Our press shop fills mesh cages day and night, and drivers spend whole shifts carrying them to the warehouse and stacking them.
We want a driverless, battery-powered stacker forklift for this work, to be built in our own factory.

1. Carry 1,500 kg at a 500 mm load centre and lift it to 4,500 mm, measured at the forks' top face. A full laden lift takes at most 45 s.
2. Handle our cages: 1,000 x 1,000 mm, 1,200 mm high, with 100 mm clear under the floor. They stand side by side and four high.
3. Under the mezzanine, with 2,850 mm of headroom, set a second cage on the first.
4. Cages stand up to 80 mm out of line; correct this without moving the truck. The load must lean back at least 4 degrees for travel and forward at least 2 degrees for setting down.
5. At most 2,900 mm long over the forks, 1,250 mm wide and 3,000 kg empty.
6. Level concrete, indoors, 5 to 40 C. Travel at 1.3 m/s empty and 1.0 m/s laden, and stop within 1.2 m when laden.
7. Meet ISO 3691-4 for driverless trucks, and stay upright on a 4 % forward slope with the rated load fully raised.
8. A walking operator can take over and drive it. A raised load can be let down without power.
9. Recharge unattended, from empty to full within 2.5 hours.
10. Take standard forks to ISO 2328 class 2.
11. We build 300 a year, at a factory cost of at most 45,000 euros each.
12. We are steel fabricators. Tooling may cost 60,000 euros in all, and the assembly crane lifts 1,000 kg.

## Design

**What has to be held up**

1. **Tipping load.** The rated load's centre lies 610 mm ahead of the load wheels' axle: 1,500 kg x 0.610 m = 915 kg m. The truck's weight behind that axle must exceed this with a margin.
2. **Two lifting jobs.** Forks 40 thick, 20 off the floor, have their top face at 60 and need 4,440 of travel. A second cage needs the forks above 1,300 while nothing passes 2,850.

**Staying upright beside a row of cages**

3. **Counterweight.** Legs straddling the cage would need 1,000 + 2 x 132 = 1,264 mm before any clearance. That is over the width limit, and the cages stand side by side. So the legs stop short of the load's face: the tyres end 20 mm behind it. At 5 mm, a cage on the floor would meet them after about 0.7 degrees of forward tilt.
4. **Ballast far back.** Four steel slabs amidships weigh 163 kg each, 0.78 m behind the load axle. Four weights of 59 kg beside the drive wheel sit 1.16 m behind it, where each kilogram does half as much again. Together they hold 784 kg m; frame, battery and drive add the rest. I estimate 1,615 kg m in all, a margin of 1.8.
5. **Plain plate.** Flame-cut S235 needs no pattern. Cast iron at 7.2 kg/dm3 would make the 400 mm stack 436 high.

**Reaching 4,500 from under 2,850**

6. **Three rail stages.** Two stages would each travel 2,220. With this roller spacing the fixed rails would reach 545 + 2,220 + 65 = 2,830, and a 40 mm crown on the moving stage makes 2,870: too tall. Three stages close to 2,566 over the screw heads.
7. **Carriage first.** A central cylinder lifts the carriage 1,420 through chains before the mast grows. The forks reach 1,480, 180 above what the second cage needs. Two outer cylinders then raise the stages by 1,510 each.
8. **Pressure sets the sequence.** The 70 mm centre ram carries twice about 1,820 kg: 35.7 kN / 3,848 mm2 = 93 bar. The two 45 mm rams need about 127 bar, so the centre one moves first without a sequence valve. Empty, it needs 17 bar plus 4.5 for its hose at 20 C, against 34; the hose's loss at 5 C has to be worked out.
9. **Rods.** A 35 mm lift rod stands 1,900 out of its gland and buckles at 42 kN, against 24.6 kN at the 155 bar relief. A 30 mm rod would buckle at 22.8 kN.
10. **Rails and chains.** The S355 channels are 120 deep. The payload bends the outer pair to 11.5 kNm / 141,000 mm3 = 82 MPa. Each main chain pulls about 9.6 kN and breaks at 49 kN.

**Correcting the load, not the truck**

11. **Side shift.** The fork plate, 40 thick to bring the forks clear of the tyres, hangs on a bar by acetal-lined hooks and slides 100 each way. Load and lever press the sliding faces with about 82 kN; at a friction of 0.15 that takes 12.3 kN. The 50/25 cylinder gives 22.8 kN on its weaker side.
12. **Tilt.** Payload and forks put about 10.3 kNm on the tilt pivot. Two 50 mm cylinders on a 245 mm arm give 14.9 kNm at relief. Travel is 5 degrees back and 3 forward.
13. **Forks.** Bought forged arms, 120 x 40, see about 120 MPa at the heel.

**One wheel that drives, steers and brakes**

14. **Drive.** A 250 mm wheel under a bought 21.378:1 gearbox turns at 690 deg/s: 1.5 m/s. Laden rolling takes about 100 Nm, against 230 rated. The 27 Nm spring brake gives 27 x 21.378 / 0.125 = 4.6 kN at the floor.
15. **Steering.** Empty, the wheel carries about 1,450 kg. Turning it on the spot takes 14.2 kN x 0.7 x 30 mm = 298 Nm. The servo gives 270 rated and 600 peak, so standing turns use its short-time torque.
16. **Load wheels.** Single 180 x 90 polyurethane tyres keep the legs short. Each carries about 1,820 kg, so control holds laden speed to 1.2 m/s.

**Seeing, stopping and being taken over**

17. **Scanners.** Two look out of the rear corners at 182 mm, low enough for a lying 200 mm test body. They don't cover the fork end, so automatic travel forks first is held to 0.3 m/s. A navigation laser stands behind the mast at about 2,300 mm.
18. **Stop chain.** A stop opens both contactors, the brake supply and the valve supply. Two lowering valves lie in series, and both shut.
19. **Tiller.** It steers by wire, and drives only between 10 and 70 degrees of fold. A gas spring stands it up when released.
20. **Energy.** Lithium iron phosphate cells hold 25.6 V x 210 Ah = 5.4 kWh and take 100 A through a side contact plate.
21. **Lines up the mast.** The tilt and side-shift valves ride on the carriage, so only two hoses climb for both. Hoses and cable run over pulleys beside the chain sheaves. The forks' leads cross the side shift in a rolling loop.

**Making 300 a year**

- Frame, ties and carriage plates: laser- or flame-cut, some folded, drilled and welded. Slots and clevises are milled.
- Rails: sawn channel; the moving ones are drilled for the roller stubs.
- Pins, stubs, sheaves, glands and rods: turned. The lift cylinders are one design in two bores.
- Steering gears: turned and hobbed.
- Doors, deck and beam: laser-cut sheet, folded and powder coated.
- Hood and cheeks: vacuum-formed ABS with draft. Injection moulds would consume the tooling budget.
- Oil tank: rotomoulded. Drive hub: sand-cast iron, machined at its seats.
- Manifold: sawn, milled and drilled aluminium. Acetal pads, liners and pulleys: milled or turned.
- Valve board: etched FR4 with machine-placed components.
- Bought: drive, servo, slewing bearing, pump, valves, battery, forks, bearings, chains and sensors.

**Assembly and service**

1. Weld and paint the frame and stand it on jacks; lower in the slabs, lift in the rear weights from below and bolt them from outside, then add tank, manifold and electronics.
2. Fit the steering motor, bolt the drive unit under its plate, then add the pump and traction motors.
3. Build the mast aside, about 585 kg. Crane it onto two dowels and fix it with twelve M12 screws.
4. Fit wheels, fork plate, forks, battery and sensor beam; route lines; fit hood and tiller, then deck and side covers.
5. Service: the battery lifts straight up once its lid is off, on a low crane arm, as the laser stands above it; each side door has three screws, and the hood lifts off past the lowered tiller.

**Check against the brief**

1. Height: 4,500 mm, met. Load: 1,500 kg, missed for continuous duty and to be tested, as the load tyres run above their usual continuous rating. Lift time: 4,440 / 120 mm/s plus a slow weighing start, about 39 s; it needs 2,770 rpm from the 5 cm3 pump, and more for leakage, to be tested.
2. Cages: 40 mm remains between fork and cage floor; met. Four high: the top cage's floor is at 3 x 1,200 + 100 = 3,700, under the forks' 4,500; met.
3. Mezzanine: 2,566 mm closed, forks at 1,480, the cage's top at 2,580, or about 2,685 leaning back 5 degrees; met.
4. Correction: 100 mm each way and 5 degrees back; met. Forward: 3 degrees above the load tyres and 2 on the floor; met. There 2 degrees, with the cage's far legs on the floor and the tilt pivot 545 mm up, need (545 - 90) x tan 2° = 15.9 mm of room, and the tyres leave 20. A cage hard against the heels would meet them at about 2.5 degrees, so control stops the tilt at 2 there.
5. Length about 2,645 mm with forks tilted back and tiller upright, met; missed with the tiller folded right down, about 3,465. The buyer must say whether 2,900 also holds while an operator pulls the tiller down. Width 1,110 as drawn, met; to be checked against 1,250 with the wider tyres and the scanners at the fork end. Mass: the pieces as drawn add up to about 2,770 kg, under 3,000; to be weighed.
6. Speed: 1.5 m/s empty and 1.2 laden, met with the tiller end leading; missed forks first in automatic, at 0.3. Safety scanners must watch the fork end too; where they can see past a carried cage has to be worked out, and may cost width. Laden stop: estimated 0.95 m tiller end leading; to be tested. Not shown forks first by hand: the drive wheel then carries at most 6.2 kN, and the brake's 4.6 kN would need a grip of at least 0.75. Control must limit that speed to what the tyre can stop. Temperature range: to be tested.
7. ISO 3691-4: missed as drawn, with no personnel detection at the fork end; once scanners are added there, to be tested. Slope: estimated to tip at about 5.3 % with the mast's bending; to be tested.
8. Manual driving: met. Lowering without power: met by a hand valve, but it lies behind the left door's three screws; that door needs a hatch that opens without tools.
9. Charging: 210 Ah / 100 A = 2.1 h; the taper near full is to be tested.
10. Fork plate: 407 high with class 2 lips; met.
11. Cost: not costed; parts and shop hours must be priced before release. Plain-plate ballast, shared cylinder design and vacuum-formed covers serve it.
12. Tooling: not costed; the moulds and the hub's pattern need quotations. Crane: the mast is within 1,000 kg by estimate; the ballasted frame is not, so jacks must lower it onto its wheels.

The main weak spot is the load tyre. 1,820 kg is above the usual continuous rating for this size, so the tyre maker must confirm the duty. Tyres and legs must be wider, for which (1,250 - 1,110) / 2 = 70 mm is free on each side; the maker must name the width, and the longer axle has to be checked. The height encoder's wire is unguarded above 940 mm, so a height that doesn't follow the pump stops the truck.

The model below still has the narrow tyres, no scanner at the fork end and no hatch over the hand valve. These and the pricing hold up its release; the tiller's length waits only for the buyer's answer.

design.py (build123d, millimetres) builds the pieces and their assembly, and ends with product, the parts list, where each made piece names the folder of its shop programs. Its other words: bodies: what moves as one, the first standing still; joins: how the copies of a body hold; joints: a tree, each at 0 in the pose drawn; stops: copies that meet at the end of a range; loops: pins that close a linkage; couples: gears, screws, belts and cables; rolls: how it runs on the floor; cables: drawn only; order: each copy with the way it comes from, and how far; show: about six seconds of the product at work; along: threaded on before the wire is fixed; carries: the load of its use; yearly: how many are made in a year; spec: the ratings, loads, sizes and flows of such a product; drives: what moves each axis; tools: tool points with their payload; unit: two parts of one bought reducer or screw. Part 1 of 7:

FILE: design.py
"""Driverless counterbalanced stacker: 1500 kg at 500 mm, three-stage mast to 4500 mm, tilting and side-shifting forks."""
import math
from functools import cache

from build123d import *


# ---- Frame. x = 0 is the seam behind the side doors, +x points to the fork tips, +y is left.
SIDE_Y, SIDE_T = 413, 20                    # inner face and thickness of the side plates
SKIN_Y = SIDE_Y + SIDE_T
SILL, WAIST = 50, 988
SIDE_REAR, SIDE_FRONT, SEAM = 3, 848, 470
CHEEK_PLATE_T = 12
BAY_Y = SIDE_Y - CHEEK_PLATE_T              # half width of the motor bay
REAR_WALL, MID_WALL, FRONT_WALL = 125, 405, 702  # rear faces of the bulkheads
WALL_T, FLOOR_T = 15, 12
FLOOR_Z = SILL + FLOOR_T
LID_Z = 840
PANEL_T = 2
DOOR_SCREWS = [(122, 135), (425, 93), (450, 820)]
PANEL_SCREWS = [(549, 82), (520, 965), (824, 792)]
CHEEK_SCREWS = [(-64, 222), (-64, 843)]
SLING_HOLES, SLING_D = [(75, 935), (760, 935)], 36  # for shackles and lashing hooks, behind the side covers
LEDGE, LEDGE_Y = 15, 290                    # carries the battery lid
HANDLE_X, HANDLE_PITCH = 570, 120
CHEEK_PILLAR, CHEEK_T, CHEEK_GAP = 21, 3, 0.5
PILLAR_FLATS, PILLAR_NECK = 13, 9.5
CHEEK_DEPTH, CHEEK_SEAT = CHEEK_PILLAR + CHEEK_T, CHEEK_PILLAR + CHEEK_T + 0.2
SKIRT_X, SKIRT_T, SKIRT_TOP = -318, 8, 310
SKIRT_FLAT, SKIRT_SWEEP_R, SKIRT_SWEEP, SKIRT_R, SKIRT_TAIL = 190, 700, 8, 110, 20
HUMP_Z, HUMP_Y = 398, 105
_sweep = math.radians(SKIRT_SWEEP)
SKIRT_LINK = (SIDE_Y - SKIRT_R * (1 - math.sin(_sweep)) - SKIRT_FLAT - SKIRT_SWEEP_R * math.sin(_sweep)) / math.cos(_sweep)
CORNER_X = SKIRT_X + SKIRT_SWEEP_R * (1 - math.cos(_sweep)) + SKIRT_LINK * math.sin(_sweep) + SKIRT_R * math.cos(_sweep)
CORNER_Y = SIDE_Y - SKIRT_R
POD_ANGLE, POD_REACH, POD_HALF, POD_T = 47, 225, 56, 3  # scanner guards, measured from the centre of the skirt's corner
POD_Z, POD_SLOT, POD_TOP, POD_LUG_T = 140, (172, 212), 283, 8
SCAN_Z, SCAN_WINDOW = 182, 16               # laden, the plane stays under 190 out to 2 m, and meets the lying 200 test piece of ISO 3691-4
POD_SCREWS = [(180, -24), (180, 24)]
POD_LEAD_Z, POD_CHAMFER = 245, 20

# ---- Hood and deck
DECK_Z, DECK_SLOPE, DECK_FRONT, DECK_T = 1048, 7, 422, 2
HOOD_T, HOOD_FRONT, HOOD_Y, HOOD_SILL = 4, -3, 399, 300
HOOD_ROWS = [(260, -307), (440, -305), (600, -291), (760, -263), (920, -222), (1080, -172)]  # height, x of the crown
HOOD_CROWN_R, HOOD_CORNER_R, HOOD_EDGE_R, HOOD_DRAFT = 1500, 60, 22, 3
NICHE_Z, NICHE_R, NICHE_X, NICHE_LEAN = 391.5, 190, -192, 4  # the hollow in which the tiller stands
HOOD_SCREWS = [(-36, -247), (-36, 247)]
VENT_Y, VENT_Z, VENT_D, VENT_RINGS = 235, 930, 11, ((98, 18), (54, 10))  # each ring's diameter and holes
VENT_PAD_D, VENT_PAD_UP, VENT_PAD_RIM = 132, 2.5, 20  # the raised round in which each vent lies, and the slope of its rim
VENT_HOLES = [(d / 2 * math.cos(2 * math.pi * k / count), d / 2 * math.sin(2 * math.pi * k / count)) for d, count in VENT_RINGS for k in range(count)]
DECK_SCREWS = [(26, -330), (26, 330)]
DECK_FRONT_SCREWS = [(-300, 970), (300, 970)]
CONSOLE, CONSOLE_T = (62, 384, 385), 3      # from, to, half width
CONSOLE_SCREWS = [(x, y) for x in (74, 372) for y in (-370, 0, 370)]
SCREEN, SCREEN_SIZE = (238, 222), (156, 248)
SCREEN_SCREWS = [(SCREEN[0] + a * 86, SCREEN[1] + b * 110) for a in (-1, 1) for b in (-1, 1)]
BUTTONS = [(208, -10), (208, -92), (208, -174)]  # key, start, reset
GAUGE, GAUGE_SIZE = (282, -288), (80, 100)
SERVICE, SERVICE_SIZE = (116, -92), (26, 76)
BUTTON_HOLE = 22.3                          # IEC 60947-5-1
DECK_STOP = (368, 1042)
LID_SCREWS = [-330, 330]

# ---- Legs and load wheels
AXLE_X, LOAD_R, LOAD_W, LOAD_HUB_D, AXLE_D = 1055, 90, 90, 140, 30
LEG_R, LEG_NOSE_R, LEG_Y, LEG_T = 60, 68, 530, 15
LEG_LOW, LEG_TOP = LOAD_R - LEG_R, LOAD_R + LEG_R
ROOT_X, ROOT_Y, ROOT_Z, ROOT_T, ROOT_END = 655, 555, 45, 60, 950
RAMP_X, CAP_T = 815, 6
LOAD_Y = (SKIN_Y + LEG_Y) / 2
TYRE_GRIP = 0.12                            # the bands' bores are this much under size, the hubs 0.1 over
WHEEL_BEARING = (30, 72, 19)                # 6306
WIRE_AT, WIRE_LEAD, WIRE_SCREWS = (766, 502.5), (772, 225), [(-46, -20), (46, -20)]  # draw-wire encoder on the left leg
WIRE_GUARD_X, WIRE_GUARD_Y, WIRE_GUARD_Z, WIRE_GUARD_T = (677, 702, 810), 535, (111, 940), 3  # its foot, back and front; its outside; from and to
WIRE_GUARD_SCREWS = [(686, z) for z in (170, 440, 880)]

# ---- Drive and steering
STEER_X, DRIVE_R, DRIVE_W, DRIVE_HUB_D = -60, 125, 120, 200
PLATE_Z, PLATE_T = 360, 25
PLATE_TOP = PLATE_Z + PLATE_T
HELICAL, BEVEL = 74 / 20, 52 / 9            # together 21.378
COUNTER_Y = 94
MODULE, RING_TEETH, PINION_TEETH, BACKLASH = 3, 96, 18, 0.2
PINION_Y = MODULE * (RING_TEETH + PINION_TEETH) / 2
RING_Z, RING_T, RING_BORE, RING_PCD = 302, 23, 140, 175
SLEW_D, SLEW_PCD, SLEW_SEAT = 260, 235, 3
MOTOR_PILOT, MOTOR_PCD, MOTOR_H, MOTOR_SHAFT = 110, 196, 270, 22
BRAKE_D, BRAKE_H, BRAKE_PCD = 150, 60, 132
SERVO_PILOT, SERVO_PITCH, SERVO_SHAFT = 60, 60, 20
PINION_BEARING, STEADY_Z, STEADY_D, STEADY_FLANGE, STEADY_T, STEADY_FLAT, STEADY_PCD = (25, 52, 15), 333, 66, 100, 10, 36, 84  # 6205, in a housing just above the pinion
WHEEL_PCD, WHEEL_FACE = 90, 30
HOME_AT, HOME_TARGET, HOME_TIP_Z = (STEER_X + 138, 0), (135.5, 0), RING_Z + RING_T + 6.5
HORN_AT, CABLE_WAYS, CABLE_WAY_D = (30, 310), [(-150, -140), (-150, 260)], 44

# ---- Tiller
POST_X, PIVOT_X, PIVOT_Z, POST_D = -250, -285, 455, 30
TUBE_X, TUBE_Y, TUBE_T, TUBE_R, TUBE_FROM, TUBE_TO = 60, 70, 2.5, 15, 44, 600
FOLD, KNUCKLE_Z, KNUCKLE_GAP, KNUCKLE_T, EAR_T, PIVOT_D = 80, -38, 9.5, 25, 6, 16
STRUT_LOW, STRUT_TOP = (-21, -15), 280      # the gas spring's pins, from the pivot
HEAD_AT, HEAD_LEAN = (38, 686), 7
POST_BEARING, POST_NECK = (POST_D, 62, 16), 38  # 6206
HOUSING_D, HOUSING_SEAT, HOUSING_FLANGE, HOUSING_PCD, SENSOR_PCD = 78, 72, 112, 96, 70
HOUSING_Z, HOUSING_TOP = 308, 395
FOLD_SWITCH_R, FOLD_SWITCH_AT, DRIVE_ZONE, LOBE_R = 40, -20, (10, 70), 46  # the truck drives only while the tiller is folded this far
GUSSET_T, BOOT_D, BOOT_SQUEEZE = 8, 110, 0.4
COLLAR_Z, COLLAR_T = 396, 4
COLLAR_SCREWS, SPACER_D = [(-280, -80), (-280, 80)], 14
HOLE_SAW, TILLER_WAY = 76, [(x, y) for x in (-252, -284) for y in (-22, 22)] + [(POST_X + 2, 0)]  # the hood's opening under the collar
SWIVEL, STOP_D, STOP_H, STOP_ARM = 60, 20, 30, 62  # beyond this the lowered tiller would strike the hood
_swivel, _offset = math.radians(SWIVEL), KNUCKLE_GAP + KNUCKLE_T + STOP_D / 2
TILLER_STOPS = [(POST_X - STOP_ARM * math.cos(_swivel) + _offset * math.sin(_swivel), s * (STOP_ARM * math.sin(_swivel) + _offset * math.cos(_swivel))) for s in (-1, 1)]

# ---- Ballast, hydraulics and electrics
SLAB_X, SLAB_Y, SLAB_T, SLABS, TIE_ROD_Y, SLAB_EYE_Y = 255, 816, 100, 4, 372, 200
WEIGHT_X, WEIGHT_Y, WEIGHT_T, WEIGHT_CORNER = (-290, 60), 205, 120, 110  # two weights lie on each side of the drive wheel
WEIGHT_ZS = [SILL + 5 + k * WEIGHT_T for k in range(2)]
WEIGHT_BOLT_XS = (-150, -100)
WEIGHT_BOLTS = [(x, z + WEIGHT_T / 2) for z in WEIGHT_ZS for x in WEIGHT_BOLT_XS]
BAY_X = (REAR_WALL + WALL_T + MID_WALL) / 2
SHELF_Z, SHELF_T = FLOOR_Z + SLABS * SLAB_T, 12
SHELF_TOP = SHELF_Z + SHELF_T
TANK, TANK_Y, TANK_T, TANK_R = (200, 300, 270), -195, 4, 20  # 8.5 litres between its marks; the cylinders take 7.5
TANK_PORT_Z = 520
FILTER_AT, FILLER_AT, TANK_HOLE, SUCTION_HOLE = (48, -100), (-50, -100), 48, 32  # behind the right door, with free room above
STRAP_T, STRAP_FOOT = 2, 118
PUMP_AT, PUMP_BRACKET_Z, PUMP_BRACKET_T, MOUNT_PITCH, MOUNT_H = (-25, -275), 581, 8, 124, 25
PUMP_FACE = PUMP_BRACKET_Z + MOUNT_H
PUMP_PORT, PUMP_L = 18, 100
BLOCK, BLOCK_AT = (90, 180, 80), (-30, 170)  # manifold; 117 in front of it let the holding valve and its coil out
GALLERY_X, GALLERY_Z, LIFT_GALLERY_X, LIFT_GALLERY_Z = 19, 18, -8, 54
LOWER_VALVE_Y, HOLD_VALVE_Y, LIFT_VALVE_Y, RELIEF_VALVE_Y, SIDE_PORT_Y, HAND_VALVE_Y = -57, -29, -10, -3, 24, 58
SPOT_DEEP, PORT_SPOT, CAVITY_SPOT = 1, 24, 32  # milled faces, on which the seals and the valves' hexagons bear
VALVE_NECK, VALVE_CORD, VALVE_RECESS, VALVE_LEAD = 18, 2.5, (22, 3.4), 0.6  # each valve's O-ring is squeezed a fifth
BLOCK_SCREWS = [(-36, -80), (36, 80)]
PANEL_Z, PANEL_SIZE, HEAT_PLATE_T = 855, (580, 210), 8  # controller plate
HEAT_SCREWS = [(a * 278, b * 93) for a in (-1, 0, 1) for b in (-1, 1)]
CONTROLLERS, CONTROLLER_HOLES = (-217, -72), [(a * 62, b * 72) for a in (-1, 1) for b in (-1, 1)]
CONTACTORS, FUSE_Y, BRANCH_Y, SERVO_DRIVE_Y, SMALL_HOLES = (28, 88), 145, 172.5, 225, [(0, -62), (0, 62)]
FAN_AT, FAN_PITCH = (350, 900), 71.5
TRAY_Z, TRAY_T, TRAY_Y = 800, 4, (-250, 345)
TRAY_SCREWS = [(a * 110, y) for a in (-1, 1) for y in (-235, 290)]
TRAY_UNITS = {"computer": (-170, 92, 150, 60, 8), "safety": (-40, 86, 100, 70, 24), "converter": (47, 60, 64, 40, 5),
              "switch": (113, 68, 60, 34, 6), "radio": (177, 50, 60, 30, 4)}  # y, half pitch of the screws, width, height, sockets
BOARD_AT, BOARD, BOARD_T, BOARD_UP = (0, 285), (150, 100), 1.6, 10
BOARD_OUTLETS, BOARD_INLETS, TERMINAL_Y = (-48, -24, 0, 24, 48), (-45, 20, 50), 44  # fans, lamp, horn, lift, hold; supply, signals, valve supply
BOARD_HOLES = [(a * 70, b * 45) for a in (-1, 1) for b in (-1, 1)] + [(-35, 33), (13, 33), (-3, -43)]
BATTERY_AT, BATTERY, CELL = (561, -20), (245, 645, 560), (174, 54, 207)
BATTERY_SCREWS = [(a * 80, b * 340) for a in (-1, 1) for b in (-1, 1)]
CHARGE_AT, CHARGE_HOLES = (600, 640), [(a * 60, b * 70) for a in (-1, 1) for b in (-1, 1)]
FEED_Y, MID_FEED_Z, FRONT_FEED_Z, FEED_R = (310, 398), (470, 780), (415, 700), 20  # where hoses and cables pass the bulkheads

# ---- Mast. Each stage: x of the channels' middle, y of their backs, z of their feet, length.
RAIL_D, RAIL_W, RAIL_T = 120, 45, 14
OUTER_W = 42                                # the outer flanges are shorter, as the laden middle rails bow toward them
OUTER_X, OUTER_Y, OUTER_Z, OUTER_L = 882, 395, 60, 2060
MIDDLE_X, MIDDLE_Y, MIDDLE_Z, MIDDLE_L = 882, 348, 1315, 2475
INNER_X, INNER_Y, INNER_Z, INNER_L = 910, 301, 2555, 2020
LIFT_STROKE, LIFTED, FREE_STROKE = 1510, 1240, 710
ROLLER_D, ROLLER_W, ROLLER_BORE, STUB_PILOT, STUB_COLLAR, STUB_L = 91.2, 22, 40, 32, 3, 29.5  # 0.8 of play in the channel
ROLLER_RIM_W = 28                           # a roller's outer ring overhangs its circlip
STUB_BEVEL = 7                              # the groove for a stub's weld, on the far side of the web
WEB_GAP, SIDE_PLAY, THRUST_D, THRUST_T, THRUST_L = 33, 0.4, 28, 2.5, 20  # a screw in each stub sets the side play against the next web
MIDDLE_ROLLERS, INNER_ROLLERS, CARRIAGE_ROLLERS = (55, 470), (55, 780), (170, 560)
TIE_T, TIE_R, TIE_H = 15, 25, 100
TIE_X = FRONT_WALL + WALL_T
TIE_ZS = (130, 770)                         # the outer ties, bolted to the front bulkhead
MAST_BOLTS = [(y, z) for y in (-338, 338) for z in (-32, 0, 32)]  # reached from the front with the mast raised
MAST_DOWEL_D, MAST_DOWEL_L = 16, 28
TOP_TIE_Z, TOP_TIE_T, TOP_TIE_X, TONGUE_X, TONGUE_Y = 1960, 25, 692, 652, 110
TOP_TIE_Y, TOP_TIE_RELIEF = 345, 8          # its inner corners are cut back to clear the passing middle rails
HOSE_WAY = (758, 398)                       # in the top tie; a made-up hose end passes beside the other line
LOW_TIE_X, LOW_TIE_T, LOW_TIE_Z = 738, 10, 1840  # the middle stage's lower tie
CROWN_T, CROWN_X = 40, 768
CROWN_Z = MIDDLE_Z + MIDDLE_L - CROWN_T
RAM_Y, RAM_FOOT_Z, FOOT_T, RAM_WEB = 429, 436, 25, (20, 50)
FREE_X, INNER_FOOT_Z, MID_TIE_Z, INNER_TIE_H = 910, 2650, 3235, 55
LUG_Z, SADDLE_Z, SADDLE_T, U_BOLT_Y, U_BOLT_L = 2770, MID_TIE_Z + INNER_TIE_H / 2, 15, 44, 88
SLACK_Z, SLACK_L = MID_TIE_Z + 41.5, 56     # the slack-chain switches
TIE_EAR, TIE_EAR_TOP, SWITCH_BOX_Z, SWITCH_BOX_HOLES = (165, 245), 3425, 3360, [(0, -50), (0, 50)]  # on the inner mid tie, for the switches' terminal box
TOP_STOP, TOP_STOP_GAP, TOP_STOP_YS = (30, 50, 45), 15, (216, 242)  # stops the carriage if the chains go slack
SHEAVE_Y, SHEAVE_Z, CHAIN_R, HOSE_R, SHEAVE_W, PULLEY_W, JOURNAL_D, SHEAVE_COLLAR = 322, 3660, 45, 60, 26, 33, 35, 14
STUB_FOOT = (80, 12)                        # of a main sheave's stub
CHAIN_H, GUARD_GAP, GUARD_T = 15, 3, 20     # a guard lies so close over each chain that it can't climb its sheave's flange
GUARD_R = CHAIN_R + CHAIN_H / 2 + GUARD_GAP
MAIN_GUARD_SCREWS, FREE_GUARD_SCREWS, FREE_GUARD_H = (-35, 35), (-26, 26), 38
SHEAVE_BEARING, SHEAVE_WASHER = (JOURNAL_D, 55, 21), (62, 2.5)  # NA4907-2RS
CHAIN_OFF = SHEAVE_COLLAR + SHEAVE_W / 2    # chain and hose planes, from the face that carries the stub
HOSE_OFF = [SHEAVE_COLLAR + SHEAVE_W + lane for lane in (11, 25)]
HOSE_D, FREE_HOSE_D = 11, 16                # DN6; the free-lift cylinder's long hose is DN10, SAE 100R18
SHEAVE_FACE = MIDDLE_X - RAIL_D / 2
CHAIN_X = SHEAVE_FACE - CHAIN_OFF
CROSSHEAD, CROSSHEAD_Y, CROSSHEAD_Z = 60, 36, 4420
FREE_CHAIN_Y = CROSSHEAD_Y + CHAIN_OFF
ANCHOR_HEAD, ANCHOR_STUD, ANCHOR_OUT, LEAF_SLOT, LEAF_Y, LEAF_DEEP = 36, 130, 48, 5.2, 3.75, 20  # takes the two pairs of inner leaves
ANCHOR_D, ANCHOR_PIN_Z, ANCHOR_PIN_D, ANCHOR_PIN_L, SPLIT_PIN_AT = 26, 28.5, 5.96, 31, 27.5  # the head ends short of the next link of an ISO 4347 LH1034 chain
STUD_PIN_D, STUD_PIN_Z = 3.2, 7 - ANCHOR_STUD  # a split pin below the two nuts
# Cylinders: bore, rod, z of the base's underside, height of the base, stroke, how far out it is drawn, z of the rod's top.
# The free lift goes first: it needs 93 bar laden and 17 empty, and 4.5 more for its hose at 20 C, against 127 and 34 for the stages.
LIFT_RAM = dict(bore=45, rod=35, foot=RAM_FOOT_Z, base=40, stroke=LIFT_STROKE, out=LIFTED, top=CROWN_Z)
FREE_RAM = dict(bore=70, rod=50, foot=INNER_FOOT_Z + FOOT_T, base=150, stroke=FREE_STROKE, out=FREE_STROKE, top=CROSSHEAD_Z - CROSSHEAD / 2)
BARREL_T, PISTON_H, COLLAR_H, GLAND_IN, GLAND_HEAD, SOCKET, PORT_UP, SPIGOT_D = 5, 40, 64, 80, 14, 8, 18, 20
MOUTH, MOUTH_L, MOUTH_LEAD, ROD_LEAD = 3, 20, 15, (3, 30)  # collar and barrel's mouth are this much over the bore, so long, then a cone of so many degrees; the rod's cone
PISTON_GROOVE, PISTON_SINK, SEAL_SQUEEZE, BONDED_T = (10, 26), 19, 0.7, 1.5
PORT_FLAT, PORT_FLAT_W, OIL_WAY, BREATHER_Z = 2.5, 24, 8, -51

# ---- Sensor beam and navigation laser
BEAM_X, BEAM_FRONT, BEAM_Y, BEAM_H, BEAM_T = 647, 732, 438, 133, 3
BEAM_Z = TOP_TIE_Z - BEAM_H / 2
BEAM_SCREWS = [(712, y) for y in (-370, -230, 230, 370)]
BEAM_STOP_X, EYE_Y, ANTENNA_AT = 696, 140, (672, 300)
EYE_BOLT, EYE_SHANK = 16, 27                # DIN 580 M16
STRUT, STRUT_T, STRUT_LEAN, PROP, PROP_X = 40, 2, 35, 25, 560
STRUT_SCREWS = [(y, z) for y in (-42, 42) for z in (-35, 35)]
PLATFORM, PLATFORM_Z, PLATFORM_T = (385, 585, 105), 2195, 5
BOX, BOX_H, BOX_T = (398, 562, 92), 77, 2
BOX_SCREWS = [(535, -60), (535, 60)]
LASER_X, LASER_PCD = 455, 92

# ---- Carriage, heights from the underside of the forks
FORK_Z, FORK_X, FORK_Y, FORK_L, FORK_W, FORK_T, SHANK_H = 3920, 1125, 235, 1070, 120, 40, 650  # the shanks' faces stand 20 ahead of the load tyres, so that a cage on the floor can lean 2 degrees forward
CARRIER_LOW, CARRIER_H, LIP_T, LIP_H = 152, 407, 16, 13  # ISO 2328 class 2B
CARRIER_TOP = CARRIER_LOW + CARRIER_H
CARRIER_Y, CARRIER_LOW_Y, CARRIER_T = 375, 320, 40  # lowered and shifted, the narrow lower lip clears the load tyres
CARRIER_X = FORK_X - CARRIER_T
CARRIER_WAIST, NOTCH_W = (-155, 275), 16    # the waist reaches further left, where it carries the side shift's lug
END_STOPS = [(s * (FORK_Y + FORK_W / 2 + 15), CARRIER_TOP - 45) for s in (-1, 1)]
CHEEK_Y, CARRIAGE_T, CARRIAGE_FRONT, SHOULDER = 234, 20, 972, (884, 590)
YOKE_Z, YOKE_T, YOKE_SLOT_R = 285, 60, 52
TILT_AT, TILT_FOOT, TILT_ROD, TILT_RAM_Y, PIN_D = (1003, 445), (882, 222), (1048, 65), 180, 30
TILT_FORWARD, TILT_BACK, SHIFT = 3, 5, 100
TILT_BORE, TILT_ROD_D, TILT_BARREL, TILT_PORTS, EYE_D, EYE_W = 50, 30, (34, 175), (55, 120), 50, 23  # along the cylinder from its rear eye
BAR_X, BAR_T, BAR_Y, PAD_BAR, HOOK_BAR = 1040, 30, 335, (185, 275), (390, 510)
RIB_Y, RIB_T, RIB_REAR, RIB_NOTCH, LUG_R, ROD_LUG_T = 212, 20, 940, (1012, 285, 381), 29, 15
PIVOT_GAP, THRUST_WASHER, PIN_FLOAT = 2, 1.5, 0.6
PIVOT_LUG_Y, TILT_LUG_Y = CHEEK_Y + CARRIAGE_T + PIVOT_GAP, 2 * TILT_RAM_Y - RIB_Y  # every tilt pin is in double shear
HOOK_Y, HOOK_W, LINER_T, HOOK_LIP = 165, 100, 4, 26
SHIFT_AT, SHIFT_BORE, SHIFT_ROD_D, SHIFT_D, SHIFT_L, SHIFT_BASE, SHIFT_PORTS = (1052, 328), 50, 25, 60, 335, 65, (42, 330)
SHIFT_POST_Y, SHIFT_LUG_Y, SHIFT_PIN_D, SHIFT_EYE_W, SHIFT_NECK = -285, 215, 20, 20, 30  # the cylinder's two pins; its eyes have spherical bearings
CLEVIS_GAP, CLEVIS_CHEEKS, CLEVIS_NOSE, CLEVIS_DEEP, CLEVIS_BACK = 22, (15, 22), 25, 28, 50  # from the pin to a clevis's mouth, to its floor and to its back
PAD_Z, PAD_HOLES = 210, [(-30, 0), (30, 0)]
PAD_SCREWS = [(s * HOOK_Y + dy, PAD_Z) for s in (-1, 1) for dy, _ in PAD_HOLES]
PAD_NIPPLES, NIPPLE_SINK, HOOK_NIPPLE = [(s * HOOK_Y, PAD_Z) for s in (-1, 1)], 10, (0, 25)
ARM_Y, ARM_X, ARM_Z, ARM_H, ARM_T = 505, 738, 500, 50, 5
CAMERA_Z, SWITCH_Z = FORK_T / 2, FORK_T + 15  # the camera looks under the load, the switches at the edge of its floor
SWITCH_Y, BRACKET_T, KEEPER_SCREWS = 58, 3, [(-18, 173), (18, 173)]
BRACKET_Y = 70                              # the camera's bracket fits between the forks in their innermost notches
YOKE_UNITS, YOKE_SCREWS = (935, 172), [(-40, 0), (10, 0)]  # valve block and junction box
VALVE_BLOCK, VALVE_PORT_Y, VALVE_PORT_ZS, FEED_PORT_X = (100, 64, 62), 16, (16, 46), 35
INCLINOMETER_Z, INCLINOMETER_HOLES = 245, [(0, -30), (0, 30)]
CAMERA_SCREWS = [(-32, 0), (32, 0)]
CAGE, CAGE_H, CAGE_X, CAGE_LEG, CAGE_TUBE, MESH = 1000, 1200, 1705, 100, 30, 80

YEARLY, PAYLOAD, RELIEF_BAR = 300, 1500, 155

UP, DOWN, FORE, AFT, LEFT, RIGHT = (0, 0, 1), (0, 0, -1), (1, 0, 0), (-1, 0, 0), (0, 1, 0), (0, -1, 0)
SIDES = (-1, 1)                             # right, left
CUT = Mode.SUBTRACT
PITCH = {3: 0.5, 4: 0.7, 5: 0.8, 6: 1, 8: 1.25, 10: 1.5, 12: 1.75, 16: 2}
CLEAR = {3: 3.4, 4: 4.5, 5: 5.5, 6: 6.6, 8: 9, 10: 11, 12: 13.5, 16: 17.5}
CLINCH = {3: 4.2, 4: 5.4, 5: 6.4, 6: 8.7}   # holes for self-clinching nuts and standoffs
CLIP = {16: (15.2, 1.1), 20: (19, 1.3), 30: (28.6, 1.6), 35: (33, 1.6), 40: (37.5, 1.85)}  # DIN 471 grooves: diameter, width
SENSOR_HOLE = 12.5                          # for M12 barrels


# ---------------------------------------------------------------- Features that many pieces share
def at(x, y, z, way=UP, across=None):
    """A place whose own z points along way."""
    return Location(Plane((x, y, z), x_dir=across or (LEFT if abs(way[0]) > 0.9 else FORE), z_dir=way))


def lengthwise(y, x=0, z=0):
    """Stands a plate along the truck: its sketch is x and z, and it grows from y to the right."""
    return at(x, y, z, RIGHT)


def flank(side, y, t, x=0, z=0):
    """The same for a plate of thickness t that lies from y outward on that side."""
    return lengthwise(y + t if side > 0 else -y, x, z)


def crosswise(x, z=0, y=0):
    """Stands a plate across the truck: its sketch is y and z, and it grows forward from x."""
    return at(x, y, z, FORE)


def ring_of(pcd, count, start=0, centre=(0, 0)):
    turns = [math.radians(start + k * 360 / count) for k in range(count)]
    return [(centre[0] + pcd / 2 * math.cos(a), centre[1] + pcd / 2 * math.sin(a)) for a in turns]


def square_of(pitch, centre=(0, 0)):
    return [(centre[0] + a * pitch / 2, centre[1] + b * pitch / 2) for a in SIDES for b in SIDES]


def both_sides(half, axis=1):
    """Completes half an outline by its mirror image; axis is the coordinate that changes sign."""
    return [*half, *[tuple(-v if k == axis else v for k, v in enumerate(p)) for p in reversed(half) if p[axis]]]


def outline(points, broken=fillet):
    """A sketch through corner points; a third number rounds that corner."""
    flat = [p[:2] for p in points]
    turning = sum(a[0] * b[1] - a[1] * b[0] for a, b in zip(flat, flat[1:] + flat[:1]))
    with BuildSketch() as sketch:
        Polygon(*(flat if turning > 0 else flat[::-1]), align=None)
        for size in sorted({p[2] for p in points if len(p) > 2}):
            broken([sketch.vertices().sort_by_distance(p[:2])[0] for p in points if p[2:] == (size,)], size)
    return sketch.sketch


def oblong(x0, x1, y0, y1, r=0):
    return outline([(x, y, r) if r else (x, y) for x, y in ((x0, y0), (x1, y0), (x1, y1), (x0, y1))])


def block(x0, x1, y0, y1, z0, z1, r=0, mode=Mode.ADD):
    extrude(Pos(0, 0, z0) * oblong(x0, x1, y0, y1, r), amount=z1 - z0, dir=UP, mode=mode)


def rounds(points, d, z0, z1, mode=Mode.ADD, on=Location()):
    add([on * Pos(x, y, z0) * Solid.make_cylinder(d / 2, z1 - z0) for x, y in points], mode=mode)


def boss(d, z0, z1, mode=Mode.ADD, on=Location()):
    rounds([(0, 0)], d, z0, z1, mode, on)


def holes(points, d, z0=-1, z1=201, on=Location()):
    rounds(points, d, z0, z1, CUT, on)


def spun(profile, mode=Mode.ADD, on=Location()):
    """Revolves (diameter, z) points about the z of on; a third number chamfers that corner."""
    half = outline([(p[0] / 2, *p[1:]) for p in profile], chamfer)
    revolve(on * Plane.XZ.location * half, Axis(on.position, on.z_axis.direction), mode=mode)


def hexagon(flats, z0, z1, mode=Mode.ADD):
    extrude(Pos(0, 0, z0) * outline(ring_of(flats / math.cos(math.pi / 6), 6)), amount=z1 - z0, dir=UP, mode=mode)


def drilled(place, d, depth):
    """A blind hole down the -z of place, ending in a 118 degree point."""
    spun([(0, 0), (d, 0), (d, -depth), (0, -depth - d / 2 / math.tan(math.radians(59)))], CUT, place)


def tapped(place, d, depth, pitch=None):
    """A blind thread, with its core hole three pitches deeper."""
    pitch = pitch or PITCH[d]
    drilled(place, d - pitch, depth + 3 * pitch)
    boss(d, -depth, 0, CUT, place)


def flange(sheet, a, b, angle, t, r, length, over=(0, 0)):
    """Bends a flange along a to b of the sheet whose underside is that plane; the metal lies left of a to b, and a positive angle folds up.
    over widens the flange past the bend at a and at b. Gives the flange's underside: y outward from the middle of the bend's end."""
    a, b = sheet.from_local_coords(a), sheet.from_local_coords(b)
    half, along = (b - a).length / 2, (a - b).normalized()
    edge = Plane((a + b) / 2, x_dir=along, z_dir=sheet.z_dir)
    axis = Axis(edge.from_local_coords((0, 0, t + r if angle > 0 else -r)), along if angle > 0 else -along)
    revolve(edge.location * Plane.XZ.location * oblong(-half, half, 0, t), axis, abs(angle))
    end = Plane(Location(edge.origin + (axis.position - edge.origin)) * Location((0, 0, 0), axis.direction, abs(angle)) * Location(-axis.position) * edge.location)
    if length:
        extrude(end.location * oblong(-half - over[1], half + over[0], 0, length), amount=t, dir=end.z_dir)
    return end


def tray(x0, x1, y0, y1, height, t, r):
    """A pan of these outer sizes on z = 0. The walls along x close the corners."""
    inset, wall = t + r, height - t - r
    a, b, c, d = x0 + inset, x1 - inset, y0 + inset, y1 - inset
    block(a, b, c, d, 0, t)
    flange(Plane.XY, (a + t, c), (b - t, c), 90, t, r, wall, (t + inset,) * 2)
    flange(Plane.XY, (b - t, d), (a + t, d), 90, t, r, wall, (t + inset,) * 2)
    flange(Plane.XY, (b, c + t), (b, d - t), 90, t, r, wall, (inset - 0.5,) * 2)
    flange(Plane.XY, (a, d - t), (a, c + t), 90, t, r, wall, (inset - 0.5,) * 2)


def channel(half, height, leg, t, r):
    """A U of outer half width and leg length, height long in y, its web on z = 0."""
    flat = half - t - r
    block(-flat, flat, -height / 2, height / 2, 0, t)
    return [flange(Plane.XY, (s * flat, -s * height / 2), (s * flat, s * height / 2), 90, t, r, leg - t - r) for s in SIDES]


def teeth(count):
    """Involute spur teeth of 20 degrees, with a tooth on +x."""
    pitch = MODULE * count / 2
    base, tip, root = pitch * math.cos(math.radians(20)), pitch + MODULE, pitch - 1.25 * MODULE
    involute = lambda r: math.tan(a := math.acos(min(base / r, 1))) - a
    half = lambda r: (math.pi * MODULE / 2 - BACKLASH) / (2 * pitch) + involute(pitch) - involute(r)
    polar = lambda r, a: (r * math.cos(a), r * math.sin(a))
    start, edges = max(base, root), []
    for k in range(count):
        mid, after = 2 * math.pi * k / count, 2 * math.pi * (k + 1) / count
        for s in SIDES:
            edges.append(Edge.make_three_point_arc(*[polar(r, mid + s * half(r)) for r in (start, (start + tip) / 2, tip)]))
            if start > root:
                edges.append(Edge.make_line(polar(root, mid + s * half(root)), polar(start, mid + s * half(root))))
        edges.append(Edge.make_three_point_arc(*[polar(tip, mid + s * half(tip)) for s in (-1, 0, 1)]))
        edges.append(Edge.make_three_point_arc(*[polar(root, a) for a in (mid + half(root), (mid + after) / 2, after - half(root))]))
    return Face(Wire(edges))


def mirrored(piece, about=Plane.XY):
    with BuildPart() as part:
        add(piece)
        mirror(about=about, mode=Mode.REPLACE)
    return part.part


DECK = Pos(0, 0, DECK_Z) * Rot(0, -DECK_SLOPE, 0)  # the deck's top face
PODS = [Pos(CORNER_X, s * CORNER_Y, 0) * Rot(0, 0, 180 - s * POD_ANGLE) for s in SIDES]
STEER = Pos(STEER_X, 0, 0)
TILLER = Pos(PIVOT_X, 0, PIVOT_Z)
CARRIAGE = Pos(0, 0, FORK_Z)


# ---------------------------------------------------------------- Frame
def make_side_plate():
    with BuildPart() as part:
        extrude(outline([(SIDE_REAR, SILL), (ROOT_X, SILL), (ROOT_X + 40, LEG_LOW), (AXLE_X, LEG_LOW), (AXLE_X, LEG_TOP), (SIDE_FRONT, LEG_TOP),
                         (SIDE_FRONT, RAM_FOOT_Z - 15), (750, RAM_FOOT_Z - 15, 15), (750, RAM_FOOT_Z + 50, 15), (SIDE_FRONT, RAM_FOOT_Z + 50),  # room for the lift hose
                         (SIDE_FRONT, WAIST, 5), (SIDE_REAR, WAIST)]), amount=SIDE_T)
        rounds([(AXLE_X, LOAD_R)], 2 * LEG_R, 0, SIDE_T)
        block(170, 380, 500, 900, 0, SIDE_T, 25, CUT)  # service windows
        block(520, 680, 480, 780, 0, SIDE_T, 25, CUT)
        holes([(AXLE_X, LOAD_R)], AXLE_D)
        holes(DOOR_SCREWS + PANEL_SCREWS + WIRE_GUARD_SCREWS, 6)
        holes([WIRE_LEAD], 20)
        holes(SLING_HOLES, SLING_D)
    return part.part


def make_cheek_plate():
    tail, peak = CORNER_X + SKIRT_TAIL, DECK_Z - 8
    with BuildPart() as part:
        extrude(outline([(REAR_WALL, SILL), (REAR_WALL, WAIST), (70, WAIST), (60, peak, 5), (SIDE_REAR, peak, 5), (-22, 1016), (-102, 1016, 15), (-198, 730, 900),
                         (-198, SKIRT_TOP + 22, 10), (tail, SKIRT_TOP + 4), (tail, SILL)]), amount=CHEEK_PLATE_T)
        holes(CHEEK_SCREWS, 6)
        holes(WEIGHT_BOLTS, CLEAR[16])
        holes(SLING_HOLES[:1], SLING_D)
    return part.part


def make_rear_bulkhead():
    with BuildPart() as part:
        block(-SIDE_Y, SIDE_Y, SILL, WAIST, 0, WALL_T)
        holes([(PUMP_AT[1] - PUMP_PORT, TANK_PORT_Z)], 44)
        block(-20, 110, 520, 580, 0, WALL_T, 20, CUT)    # pressure hose
        block(-120, 200, 660, 740, 0, WALL_T, 25, CUT)   # power cables
        block(-60, 260, 966, WAIST, 0, WALL_T, mode=CUT)  # signal leads
        for s in SIDES:
            holes([(s * FAN_AT[0], FAN_AT[1])], 70)
            holes(square_of(FAN_PITCH, (s * FAN_AT[0], FAN_AT[1])), 4)
        holes([(y, PANEL_Z + z) for y, z in HEAT_SCREWS], 6)
    return part.part


def make_mid_bulkhead():
    with BuildPart() as part:
        block(-SIDE_Y, SIDE_Y, FLOOR_Z, WAIST, 0, WALL_T)
        block(-60, 200, 660, 740, 0, WALL_T, 25, CUT)    # battery cables
        for s in SIDES:
            block(*sorted(s * y for y in FEED_Y), *MID_FEED_Z, 0, WALL_T, FEED_R, CUT)  # hoses and mast cables
        holes(DECK_FRONT_SCREWS + [(y, LID_Z + 18) for y in LID_SCREWS], 6)
    return part.part


def make_lid_ledge():
    with BuildPart() as part:
        block(0, LEDGE, -LEDGE_Y, LEDGE_Y, -LEDGE, 0)
    return part.part


def make_front_bulkhead():
    with BuildPart() as part:
        block(-SIDE_Y, SIDE_Y, SILL, LID_Z, 0, WALL_T)
        for s in SIDES:
            block(*sorted(s * y for y in FEED_Y), *FRONT_FEED_Z, 0, WALL_T, FEED_R, CUT)
        holes([(y, z + dz) for z in TIE_ZS for y, dz in MAST_BOLTS], 12)
        holes([(0, z) for z in TIE_ZS], MAST_DOWEL_D)
        for y in LID_SCREWS:
            tapped(at(y, LID_Z, WALL_T / 2, LEFT), 6, 14)
    return part.part


def make_floor():
    with BuildPart() as part:
        block(REAR_WALL + WALL_T, FRONT_WALL, -SIDE_Y, SIDE_Y, 0, FLOOR_T)
        holes([(BAY_X, s * TIE_ROD_Y) for s in SIDES], CLEAR[16])
        holes([(BATTERY_AT[0] + x, BATTERY_AT[1] + y) for x, y in BATTERY_SCREWS], 10)
    return part.part


STEADY_SCREWS = ring_of(STEADY_PCD, 4)[:3]


def make_drive_plate():
    with BuildPart() as part:
        extrude(outline(both_sides([(REAR_WALL, BAY_Y), (10, BAY_Y), (0, 385), (-150, 385, 30), (-255, 150, 100), (-296, 100, 40), (-300, 45, 40), (-300, 0)])), amount=PLATE_T)
        centre, servo, post = (STEER_X, 0), (STEER_X, PINION_Y), (POST_X, 0)
        holes(CABLE_WAYS, CABLE_WAY_D)
        holes([centre], MOTOR_PILOT)
        holes([centre], SLEW_D, 0, SLEW_SEAT)
        holes([servo], SERVO_PILOT)
        holes([post], HOUSING_SEAT)
        holes(ring_of(SLEW_PCD, 8, 22.5, centre), CLEAR[8])
        holes(ring_of(MOTOR_PCD, 4, 45, centre) + ring_of(HOUSING_PCD, 4, 45, post) + [HORN_AT], 8)
        holes(square_of(SERVO_PITCH, servo) + [(STEER_X + x, PINION_Y + y) for x, y in STEADY_SCREWS] + COLLAR_SCREWS, 6)
        holes([HOME_AT], 12)
    return part.part


def make_hood_rail():
    with BuildPart() as part:
        y = HOOD_SCREWS[1][1]
        extrude(outline(both_sides([(50, BAY_Y), (8, BAY_Y), (8, y + 25, 8), (-58, y + 25, 12), (-58, y - 25, 12), (-12, y - 25, 8), (-12, 0)])), amount=FLOOR_T)
        holes(HOOD_SCREWS, 8)
        holes(DECK_SCREWS, 6)
    return part.part


def make_pump_bracket():
    """Drawn upside down. Its leg stands on the drive plate, and its far edge meets the rear bulkhead."""
    t, r, half, heel = PUMP_BRACKET_T, 12, 85, -85
    with BuildPart() as part:
        block(heel, REAR_WALL - PUMP_AT[0], -half, half, 0, t)
        flange(Plane.XY, (heel, half), (heel, -half), 90, t, r, PUMP_BRACKET_Z - PLATE_TOP - t - r)
        block(-48, 48, -48, 48, 0, t, 10, CUT)
        holes(square_of(MOUNT_PITCH), 8, 0, t)
    return part.part


def make_skirt():
    """Rolled round both corners; x runs across the truck, z forward."""
    height, middle = SKIRT_TOP - SILL, (SKIRT_TOP + SILL) / 2
    with BuildPart() as part:
        extrude(outline(both_sides([(SKIRT_FLAT, SILL), (SKIRT_FLAT, SKIRT_TOP), (SKIRT_FLAT - 15, SKIRT_TOP, 12), (HUMP_Y, HUMP_Z, 40), (0, HUMP_Z)], 0)), amount=SKIRT_T)
        for s in SIDES:
            link = flange(Plane.XY, (s * SKIRT_FLAT, middle - s * height / 2), (s * SKIRT_FLAT, middle + s * height / 2), SKIRT_SWEEP, SKIRT_T, SKIRT_SWEEP_R - SKIRT_T, SKIRT_LINK)
            flange(link, (height / 2, SKIRT_LINK), (-height / 2, SKIRT_LINK), 90 - SKIRT_SWEEP, SKIRT_T, SKIRT_R - SKIRT_T, SKIRT_TAIL)
        for pod in PODS:
            boss(14, SKIRT_R - 20, SKIRT_R + 1, CUT, crosswise(SKIRT_X).inverse() * pod * at(0, 0, POD_LEAD_Z, FORE))
    return part.part


def make_leg_root():
    with BuildPart() as part:
        extrude(outline([(ROOT_X, SKIN_Y), (ROOT_END, SKIN_Y), (ROOT_END, LEG_Y), (RAMP_X, LEG_Y), (RAMP_X - 4, ROOT_Y, 12), (ROOT_X, ROOT_Y, 110)]), amount=ROOT_T)
        for dx, dy in WIRE_SCREWS:
            tapped(Pos(WIRE_AT[0] + dx, WIRE_AT[1] + dy, ROOT_T), 6, 12)  # for the height encoder
    return part.part


def make_leg_plate():
    with BuildPart() as part:
        rise = LEG_TOP - ROOT_Z - ROOT_T
        extrude(outline([(RAMP_X, LEG_LOW, 8), (AXLE_X, LEG_LOW), (AXLE_X, LEG_TOP), (RAMP_X + rise, LEG_TOP, 12), (RAMP_X, LEG_TOP - rise)]), amount=LEG_T)
        rounds([(AXLE_X, LOAD_R)], 2 * LEG_NOSE_R, 0, LEG_T)
        holes([(AXLE_X, LOAD_R)], AXLE_D)
        holes([(AXLE_X - 42, LOAD_R - 10)], 14)  # drain for what the tyre throws off
    return part.part


def make_leg_cap():
    """Its ramp stands on the leg's root."""
    half, r = (LEG_Y - SKIN_Y) / 2, 8
    rise = LEG_TOP - ROOT_Z - ROOT_T - CAP_T
    start = RAMP_X + rise + 14
    with BuildPart() as part:
        block(start, ROOT_END, -half, half, 0, CAP_T)
        flange(Plane.XY, (start, half), (start, -half), -45, CAP_T, r, (rise - r * (1 - math.sqrt(0.5))) * math.sqrt(2))
    return part.part


def make_ballast_slab():
    with BuildPart() as part:
        block(-SLAB_X / 2, SLAB_X / 2, -SLAB_Y / 2, SLAB_Y / 2, 0, SLAB_T, 20)
        holes([(0, s * TIE_ROD_Y) for s in SIDES], 18)
        for s in SIDES:
            tapped(Pos(0, s * SLAB_EYE_Y, SLAB_T), 16, 30)  # for the crane's eye bolts
    return part.part


def make_rear_weight():
    """Bolted to the inside of a cheek plate; its cut corner leaves room for the scanner's lead."""
    rear, front = WEIGHT_X
    with BuildPart() as part:
        extrude(outline([(front, WEIGHT_Y, 10), (front, BAY_Y, 10), (rear + WEIGHT_CORNER, BAY_Y), (rear, BAY_Y - WEIGHT_CORNER, 20), (rear, WEIGHT_Y, 10)]), amount=WEIGHT_T)
        for x in WEIGHT_BOLT_XS:
            tapped(at(x, BAY_Y, WEIGHT_T / 2, LEFT), 16, 34)
    return part.part


# ---------------------------------------------------------------- Covers
def hood_plan(z, crown, inset):
    """The hood's outline at one height: drafted sides, round corners and a crowned back."""
    draft, front = math.radians(HOOD_DRAFT), 40
    big, small = HOOD_CROWN_R - inset, HOOD_CORNER_R - inset
    side = lambda x: HOOD_Y + (x - HOOD_FRONT) * math.tan(draft) - HOOD_CORNER_R / math.cos(draft)
    x = crown
    for _ in range(8):
        angle = math.asin(side(x) / (big - small))
        x = crown + HOOD_CROWN_R - (big - small) * math.cos(angle)
    corner = lambda a, s: (x - small * math.cos(a), s * (side(x) + small * math.sin(a)), z)
    end, mouth = math.pi / 2 - draft, lambda s: (front, s * (side(front) + small / math.cos(draft)), z)
    return Wire([Edge.make_line(mouth(1), corner(end, 1)), Edge.make_three_point_arc(corner(end, 1), corner((end + angle) / 2, 1), corner(angle, 1)),
                 Edge.make_three_point_arc(corner(angle, 1), (crown + inset, 0, z), corner(angle, -1)),
                 Edge.make_three_point_arc(corner(angle, -1), corner((end + angle) / 2, -1), corner(end, -1)), Edge.make_line(corner(end, -1), mouth(-1)),
                 Edge.make_line(mouth(-1), mouth(1))])


@cache
def vent_place(side):
    """The middle of a vent on the hood's back, with z square to it."""
    back = Solid.make_loft([hood_plan(z, crown, 0) for z, crown in HOOD_ROWS])
    spot, normal = back.find_intersection_points(Axis((-400, side * VENT_Y, VENT_Z), FORE))[0]
    return Location(Plane(spot, z_dir=normal))


@cache
def hood_body(inset):
    """The solid inside the hood's outer face, or inset from it."""
    top = Plane(DECK * Pos(0, 0, HOOD_T - DECK_T - inset))
    with BuildPart() as part:
        loft([Face(hood_plan(z, crown + inset * (crown - HOOD_ROWS[0][1]) / 2500, inset)) for z, crown in HOOD_ROWS])  # where the back leans, its wall measures more along x
        split(bisect_by=top, keep=Keep.BOTTOM)
        rim = max(part.faces().filter_by(GeomType.PLANE), key=lambda f: f.center().Z).edges()
        fillet([e for e in rim if e.center().X < 30], HOOD_EDGE_R - inset)
        niche = Pos(NICHE_X, 0, NICHE_Z + HOOD_T) * Rot(0, NICHE_LEAN, 0) * Pos(-NICHE_R, 0, 0)
        with BuildPart(mode=Mode.PRIVATE) as hollow:
            boss(2 * (NICHE_R + inset), -100, 800, on=niche * Rot(0, 0, 180))
            split(bisect_by=Plane(Pos(NICHE_X, 0, NICHE_Z + HOOD_T) * Rot(0, -HOOD_DRAFT, 0) * Pos(0, 0, -inset)), keep=Keep.TOP)
            fillet(hollow.faces().sort_by(Axis.Z)[0].edges(), 8 + inset)
        add(hollow.part, mode=CUT)
        fillet([e for e in part.edges(Select.NEW) if e.length > 0.01], 9 - inset)
        up, pad = VENT_PAD_UP - inset, VENT_PAD_D - 2 * inset * math.tan(math.radians(VENT_PAD_RIM / 2))
        for s in SIDES:
            spun([(0, up), (pad, up), (pad + 12 / math.tan(math.radians(VENT_PAD_RIM)), up - 6), (0, up - 6)], on=vent_place(s))
    return part.part


def make_hood():
    with BuildPart() as part:
        add(hood_body(0))
        add(hood_body(HOOD_T), mode=CUT)
        block(-400, HOOD_FRONT, -450, 450, HOOD_SILL, 1100, mode=Mode.INTERSECT)
        holes([(s * VENT_Y + y, VENT_Z + z) for s in SIDES for y, z in VENT_HOLES], VENT_D, -300, -100, crosswise(0))
        holes(HOOD_SCREWS, 10, -10, 10, DECK)
        holes(TILLER_WAY, HOLE_SAW, HOOD_SILL - 1, COLLAR_Z + 4)  # the hood lifts off past the lowered tiller
        holes(TILLER_STOPS, STOP_D + 5, NICHE_Z - 10, COLLAR_Z + 4)
        holes(COLLAR_SCREWS, SPACER_D + 2, NICHE_Z - 10, COLLAR_Z + 4)
    return part.part


@cache
def cheek_body(inset, below=0):
    """The solid inside a cheek's outer face, or inset from it."""
    draft = 5
    plan = outline([(-20, SILL, 20), (-20, 1034, 20), (-118, 1034, 30), (-222, 740, 900), (-222, SILL, 20)])
    with BuildPart() as part:
        with BuildSketch(Plane.XY.offset(-below)):
            add(plan)
            if inset or below:
                offset(amount=below * math.tan(math.radians(draft)) - inset)
        extrude(amount=CHEEK_DEPTH - inset + below, taper=draft)
        fillet(part.faces().sort_by(Axis.Z)[-1].edges(), 14 - inset)
    return part.part


def make_right_cheek():
    with BuildPart() as part:
        add(cheek_body(0))
        add(cheek_body(CHEEK_T, 1), mode=CUT)
        split(bisect_by=Plane.XY.offset(CHEEK_GAP))
        holes(CHEEK_SCREWS, 10)
    return part.part


def make_left_cheek():
    return mirrored(make_right_cheek())

def make_cheek_pillar():
    """Its neck passes through the cover, so that the screw bears on steel and the plastic can grow."""
    with BuildPart() as part:
        hexagon(PILLAR_FLATS, 0, CHEEK_PILLAR)
        boss(PILLAR_NECK, CHEEK_PILLAR, CHEEK_SEAT)
        boss(6, 0, CHEEK_SEAT, CUT)
    return part.part


def make_right_door():
    rear = SIDE_REAR - 1
    with BuildPart() as part:
        block(rear, SEAM - 1, SILL, WAIST + 2, 0, PANEL_T)
        flange(Plane.XY, (rear, WAIST + 2), (rear, SILL), -90, PANEL_T, PANEL_T, 10)
        holes(DOOR_SCREWS, CLEAR[6])
    return part.part


def make_left_door():
    return mirrored(make_right_door())


def make_right_panel():
    top, front, step = WAIST + 2, SIDE_FRONT + 2, ROOT_Z + ROOT_T + 6
    with BuildPart() as part:
        extrude(outline([(SEAM + 1, SILL), (ROOT_X - 6, SILL), (ROOT_X - 6, step, 5), (RAMP_X - 8, step, 5), (front, step + front - RAMP_X + 8), (front, top), (SEAM + 1, top)]), amount=PANEL_T)
        flange(Plane.XY, (front, top), (SEAM + 1, top), -90, PANEL_T, 4, 16)
        holes(PANEL_SCREWS, CLEAR[6])
    return part.part


def make_left_panel():
    with BuildPart() as part:
        add(mirrored(make_right_panel()))
        holes([WIRE_LEAD], 12, -PANEL_T)
        holes([CHARGE_AT], 60, -PANEL_T)  # the charging plate's leads and screws
        holes([(CHARGE_AT[0] + x, CHARGE_AT[1] + z) for x, z in CHARGE_HOLES] + WIRE_GUARD_SCREWS, CLEAR[6], -PANEL_T)
    return part.part


def make_wire_guard():
    """Shields the height encoder and its wire from behind and from the side; the wire arm dips into it. Its outer wall is z = 0"""
    (foot, back, front), (low, high), t = WIRE_GUARD_X, WIRE_GUARD_Z, WIRE_GUARD_T
    half, deep = (high - low) / 2, WIRE_GUARD_Y - SKIN_Y - PANEL_T - 4 * t
    with BuildPart() as part:
        block(back + 2 * t, front, low, high, 0, t)
        wall = flange(Plane.XY, (back + 2 * t, high), (back + 2 * t, low), 90, t, t, deep)
        flange(wall, (half, deep), (-half, deep), -90, t, t, back - t - foot)
        holes(WIRE_GUARD_SCREWS, CLEAR[6])
    return part.part


def make_deck():
    """Its top face is z = 0."""
    t, r, slope = DECK_T, 3, math.radians(DECK_SLOPE)
    top, half = Plane.XY.offset(-t), SKIN_Y - t - r
    front = (DECK_FRONT - t - r - (t + r) * math.sin(slope)) / math.cos(slope)
    local = lambda wall, x, y, z: tuple(wall.to_local_coords((DECK.inverse() * Pos(x, y, z)).position))[:2]
    with BuildPart() as part:
        block(SIDE_REAR, front, -half, half, -t, 0)
        for s in SIDES:
            ends = [(SIDE_REAR, s * half), (front - t, s * half)][::-s]
            wall = flange(top, *ends, -90, t, r, 0)
            bend = [(wall.to_local_coords(Vector(x, y, 0)).X, 0) for x, y in sorted(ends)]
            extrude(wall.location * outline([*bend, local(wall, DECK_FRONT - t - 0.5, 0, 1080), local(wall, DECK_FRONT - t - 0.5, 0, WAIST + 3), local(wall, SIDE_REAR, 0, WAIST + 3)]), amount=t, dir=wall.z_dir)
            holes([local(wall, DECK_STOP[0], 0, DECK_STOP[1])], BUTTON_HOLE, -1, t + 1, wall.location)
        wall = flange(top, (front, t - half), (front, half - t), -90 - DECK_SLOPE, t, r, 0)
        waist, foot = local(wall, 0, 0, WAIST + 3)[1], local(wall, 0, 0, 955)[1]
        extrude(wall.location * outline(both_sides([(half - t, 0), (half + r + t, 14), (half + r + t, waist), (SIDE_Y - 8, waist), (SIDE_Y - 8, foot, 5)], 0)), amount=t, dir=wall.z_dir)
        holes([local(wall, 0, y, z) for y, z in DECK_FRONT_SCREWS], 8, -1, t + 1, wall.location)
        block(CONSOLE[0] + 24, CONSOLE[1] - 24, 28 - CONSOLE[2], CONSOLE[2] - 28, -t, 0, 10, CUT)
        holes(DECK_SCREWS, CLEAR[6], -t)
        holes(CONSOLE_SCREWS, CLINCH[5], -t)
    return part.part


def window(centre, size, t, r=3):
    block(centre[0] - size[0] / 2, centre[0] + size[0] / 2, centre[1] - size[1] / 2, centre[1] + size[1] / 2, 0, t, r, CUT)


def make_console():
    with BuildPart() as part:
        block(CONSOLE[0], CONSOLE[1], -CONSOLE[2], CONSOLE[2], 0, CONSOLE_T, 12)
        for centre, size in ((SCREEN, SCREEN_SIZE), (GAUGE, GAUGE_SIZE), (SERVICE, SERVICE_SIZE)):
            window(centre, size, CONSOLE_T)
        holes(BUTTONS, BUTTON_HOLE)
        holes(CONSOLE_SCREWS, CLEAR[5])
        holes(SCREEN_SCREWS, CLINCH[4])
    return part.part


def make_battery_lid():
    rear, half = MID_WALL + WALL_T + 2 * PANEL_T, SIDE_Y - 3
    with BuildPart() as part:
        block(rear, TIE_X + 4, -half, half, 0, PANEL_T)
        wall = flange(Plane.XY, (rear, half), (rear, -half), 90, PANEL_T, PANEL_T, 26)
        holes([(y, 18 - 2 * PANEL_T) for y in LID_SCREWS], CLEAR[6], 0, PANEL_T, wall.location)
        holes([(FRONT_WALL + WALL_T / 2, y) for y in LID_SCREWS], CLEAR[6])
        holes([(HANDLE_X, s * HANDLE_PITCH / 2) for s in SIDES], CLEAR[6])
    return part.part


def guard(root, height):
    """A pan on z = 0 that is open toward the skirt, with five walls round its chamfered nose."""
    inset = 2 * POD_T
    nose, half, cut = POD_REACH - inset, POD_HALF - inset, POD_CHAMFER - inset * math.tan(math.pi / 8)
    corners = both_sides([(root, -half), (nose - cut, -half), (nose, cut - half)])
    extrude(outline(corners), amount=POD_T)
    for a, b in zip(corners, corners[1:]):
        relief = (Vector(*b) - Vector(*a)).normalized() * 0.5
        flange(Plane.XY, Vector(*a) + relief * (a[0] > root), Vector(*b) - relief * (b[0] > root), 90, POD_T, POD_T, height - inset)


def make_scanner_tray():
    with BuildPart() as part:
        guard(98, POD_SLOT[0] - POD_Z)
        boss(2 * SKIRT_R, 0, POD_T, CUT)
    return part.part


def make_scanner_lug():
    with BuildPart() as part:
        block(90, POD_REACH - 20, -40, 40, 0, POD_LUG_T, 8)
        boss(2 * SKIRT_R, 0, POD_LUG_T, CUT)
        holes(POD_SCREWS, 8)
    return part.part
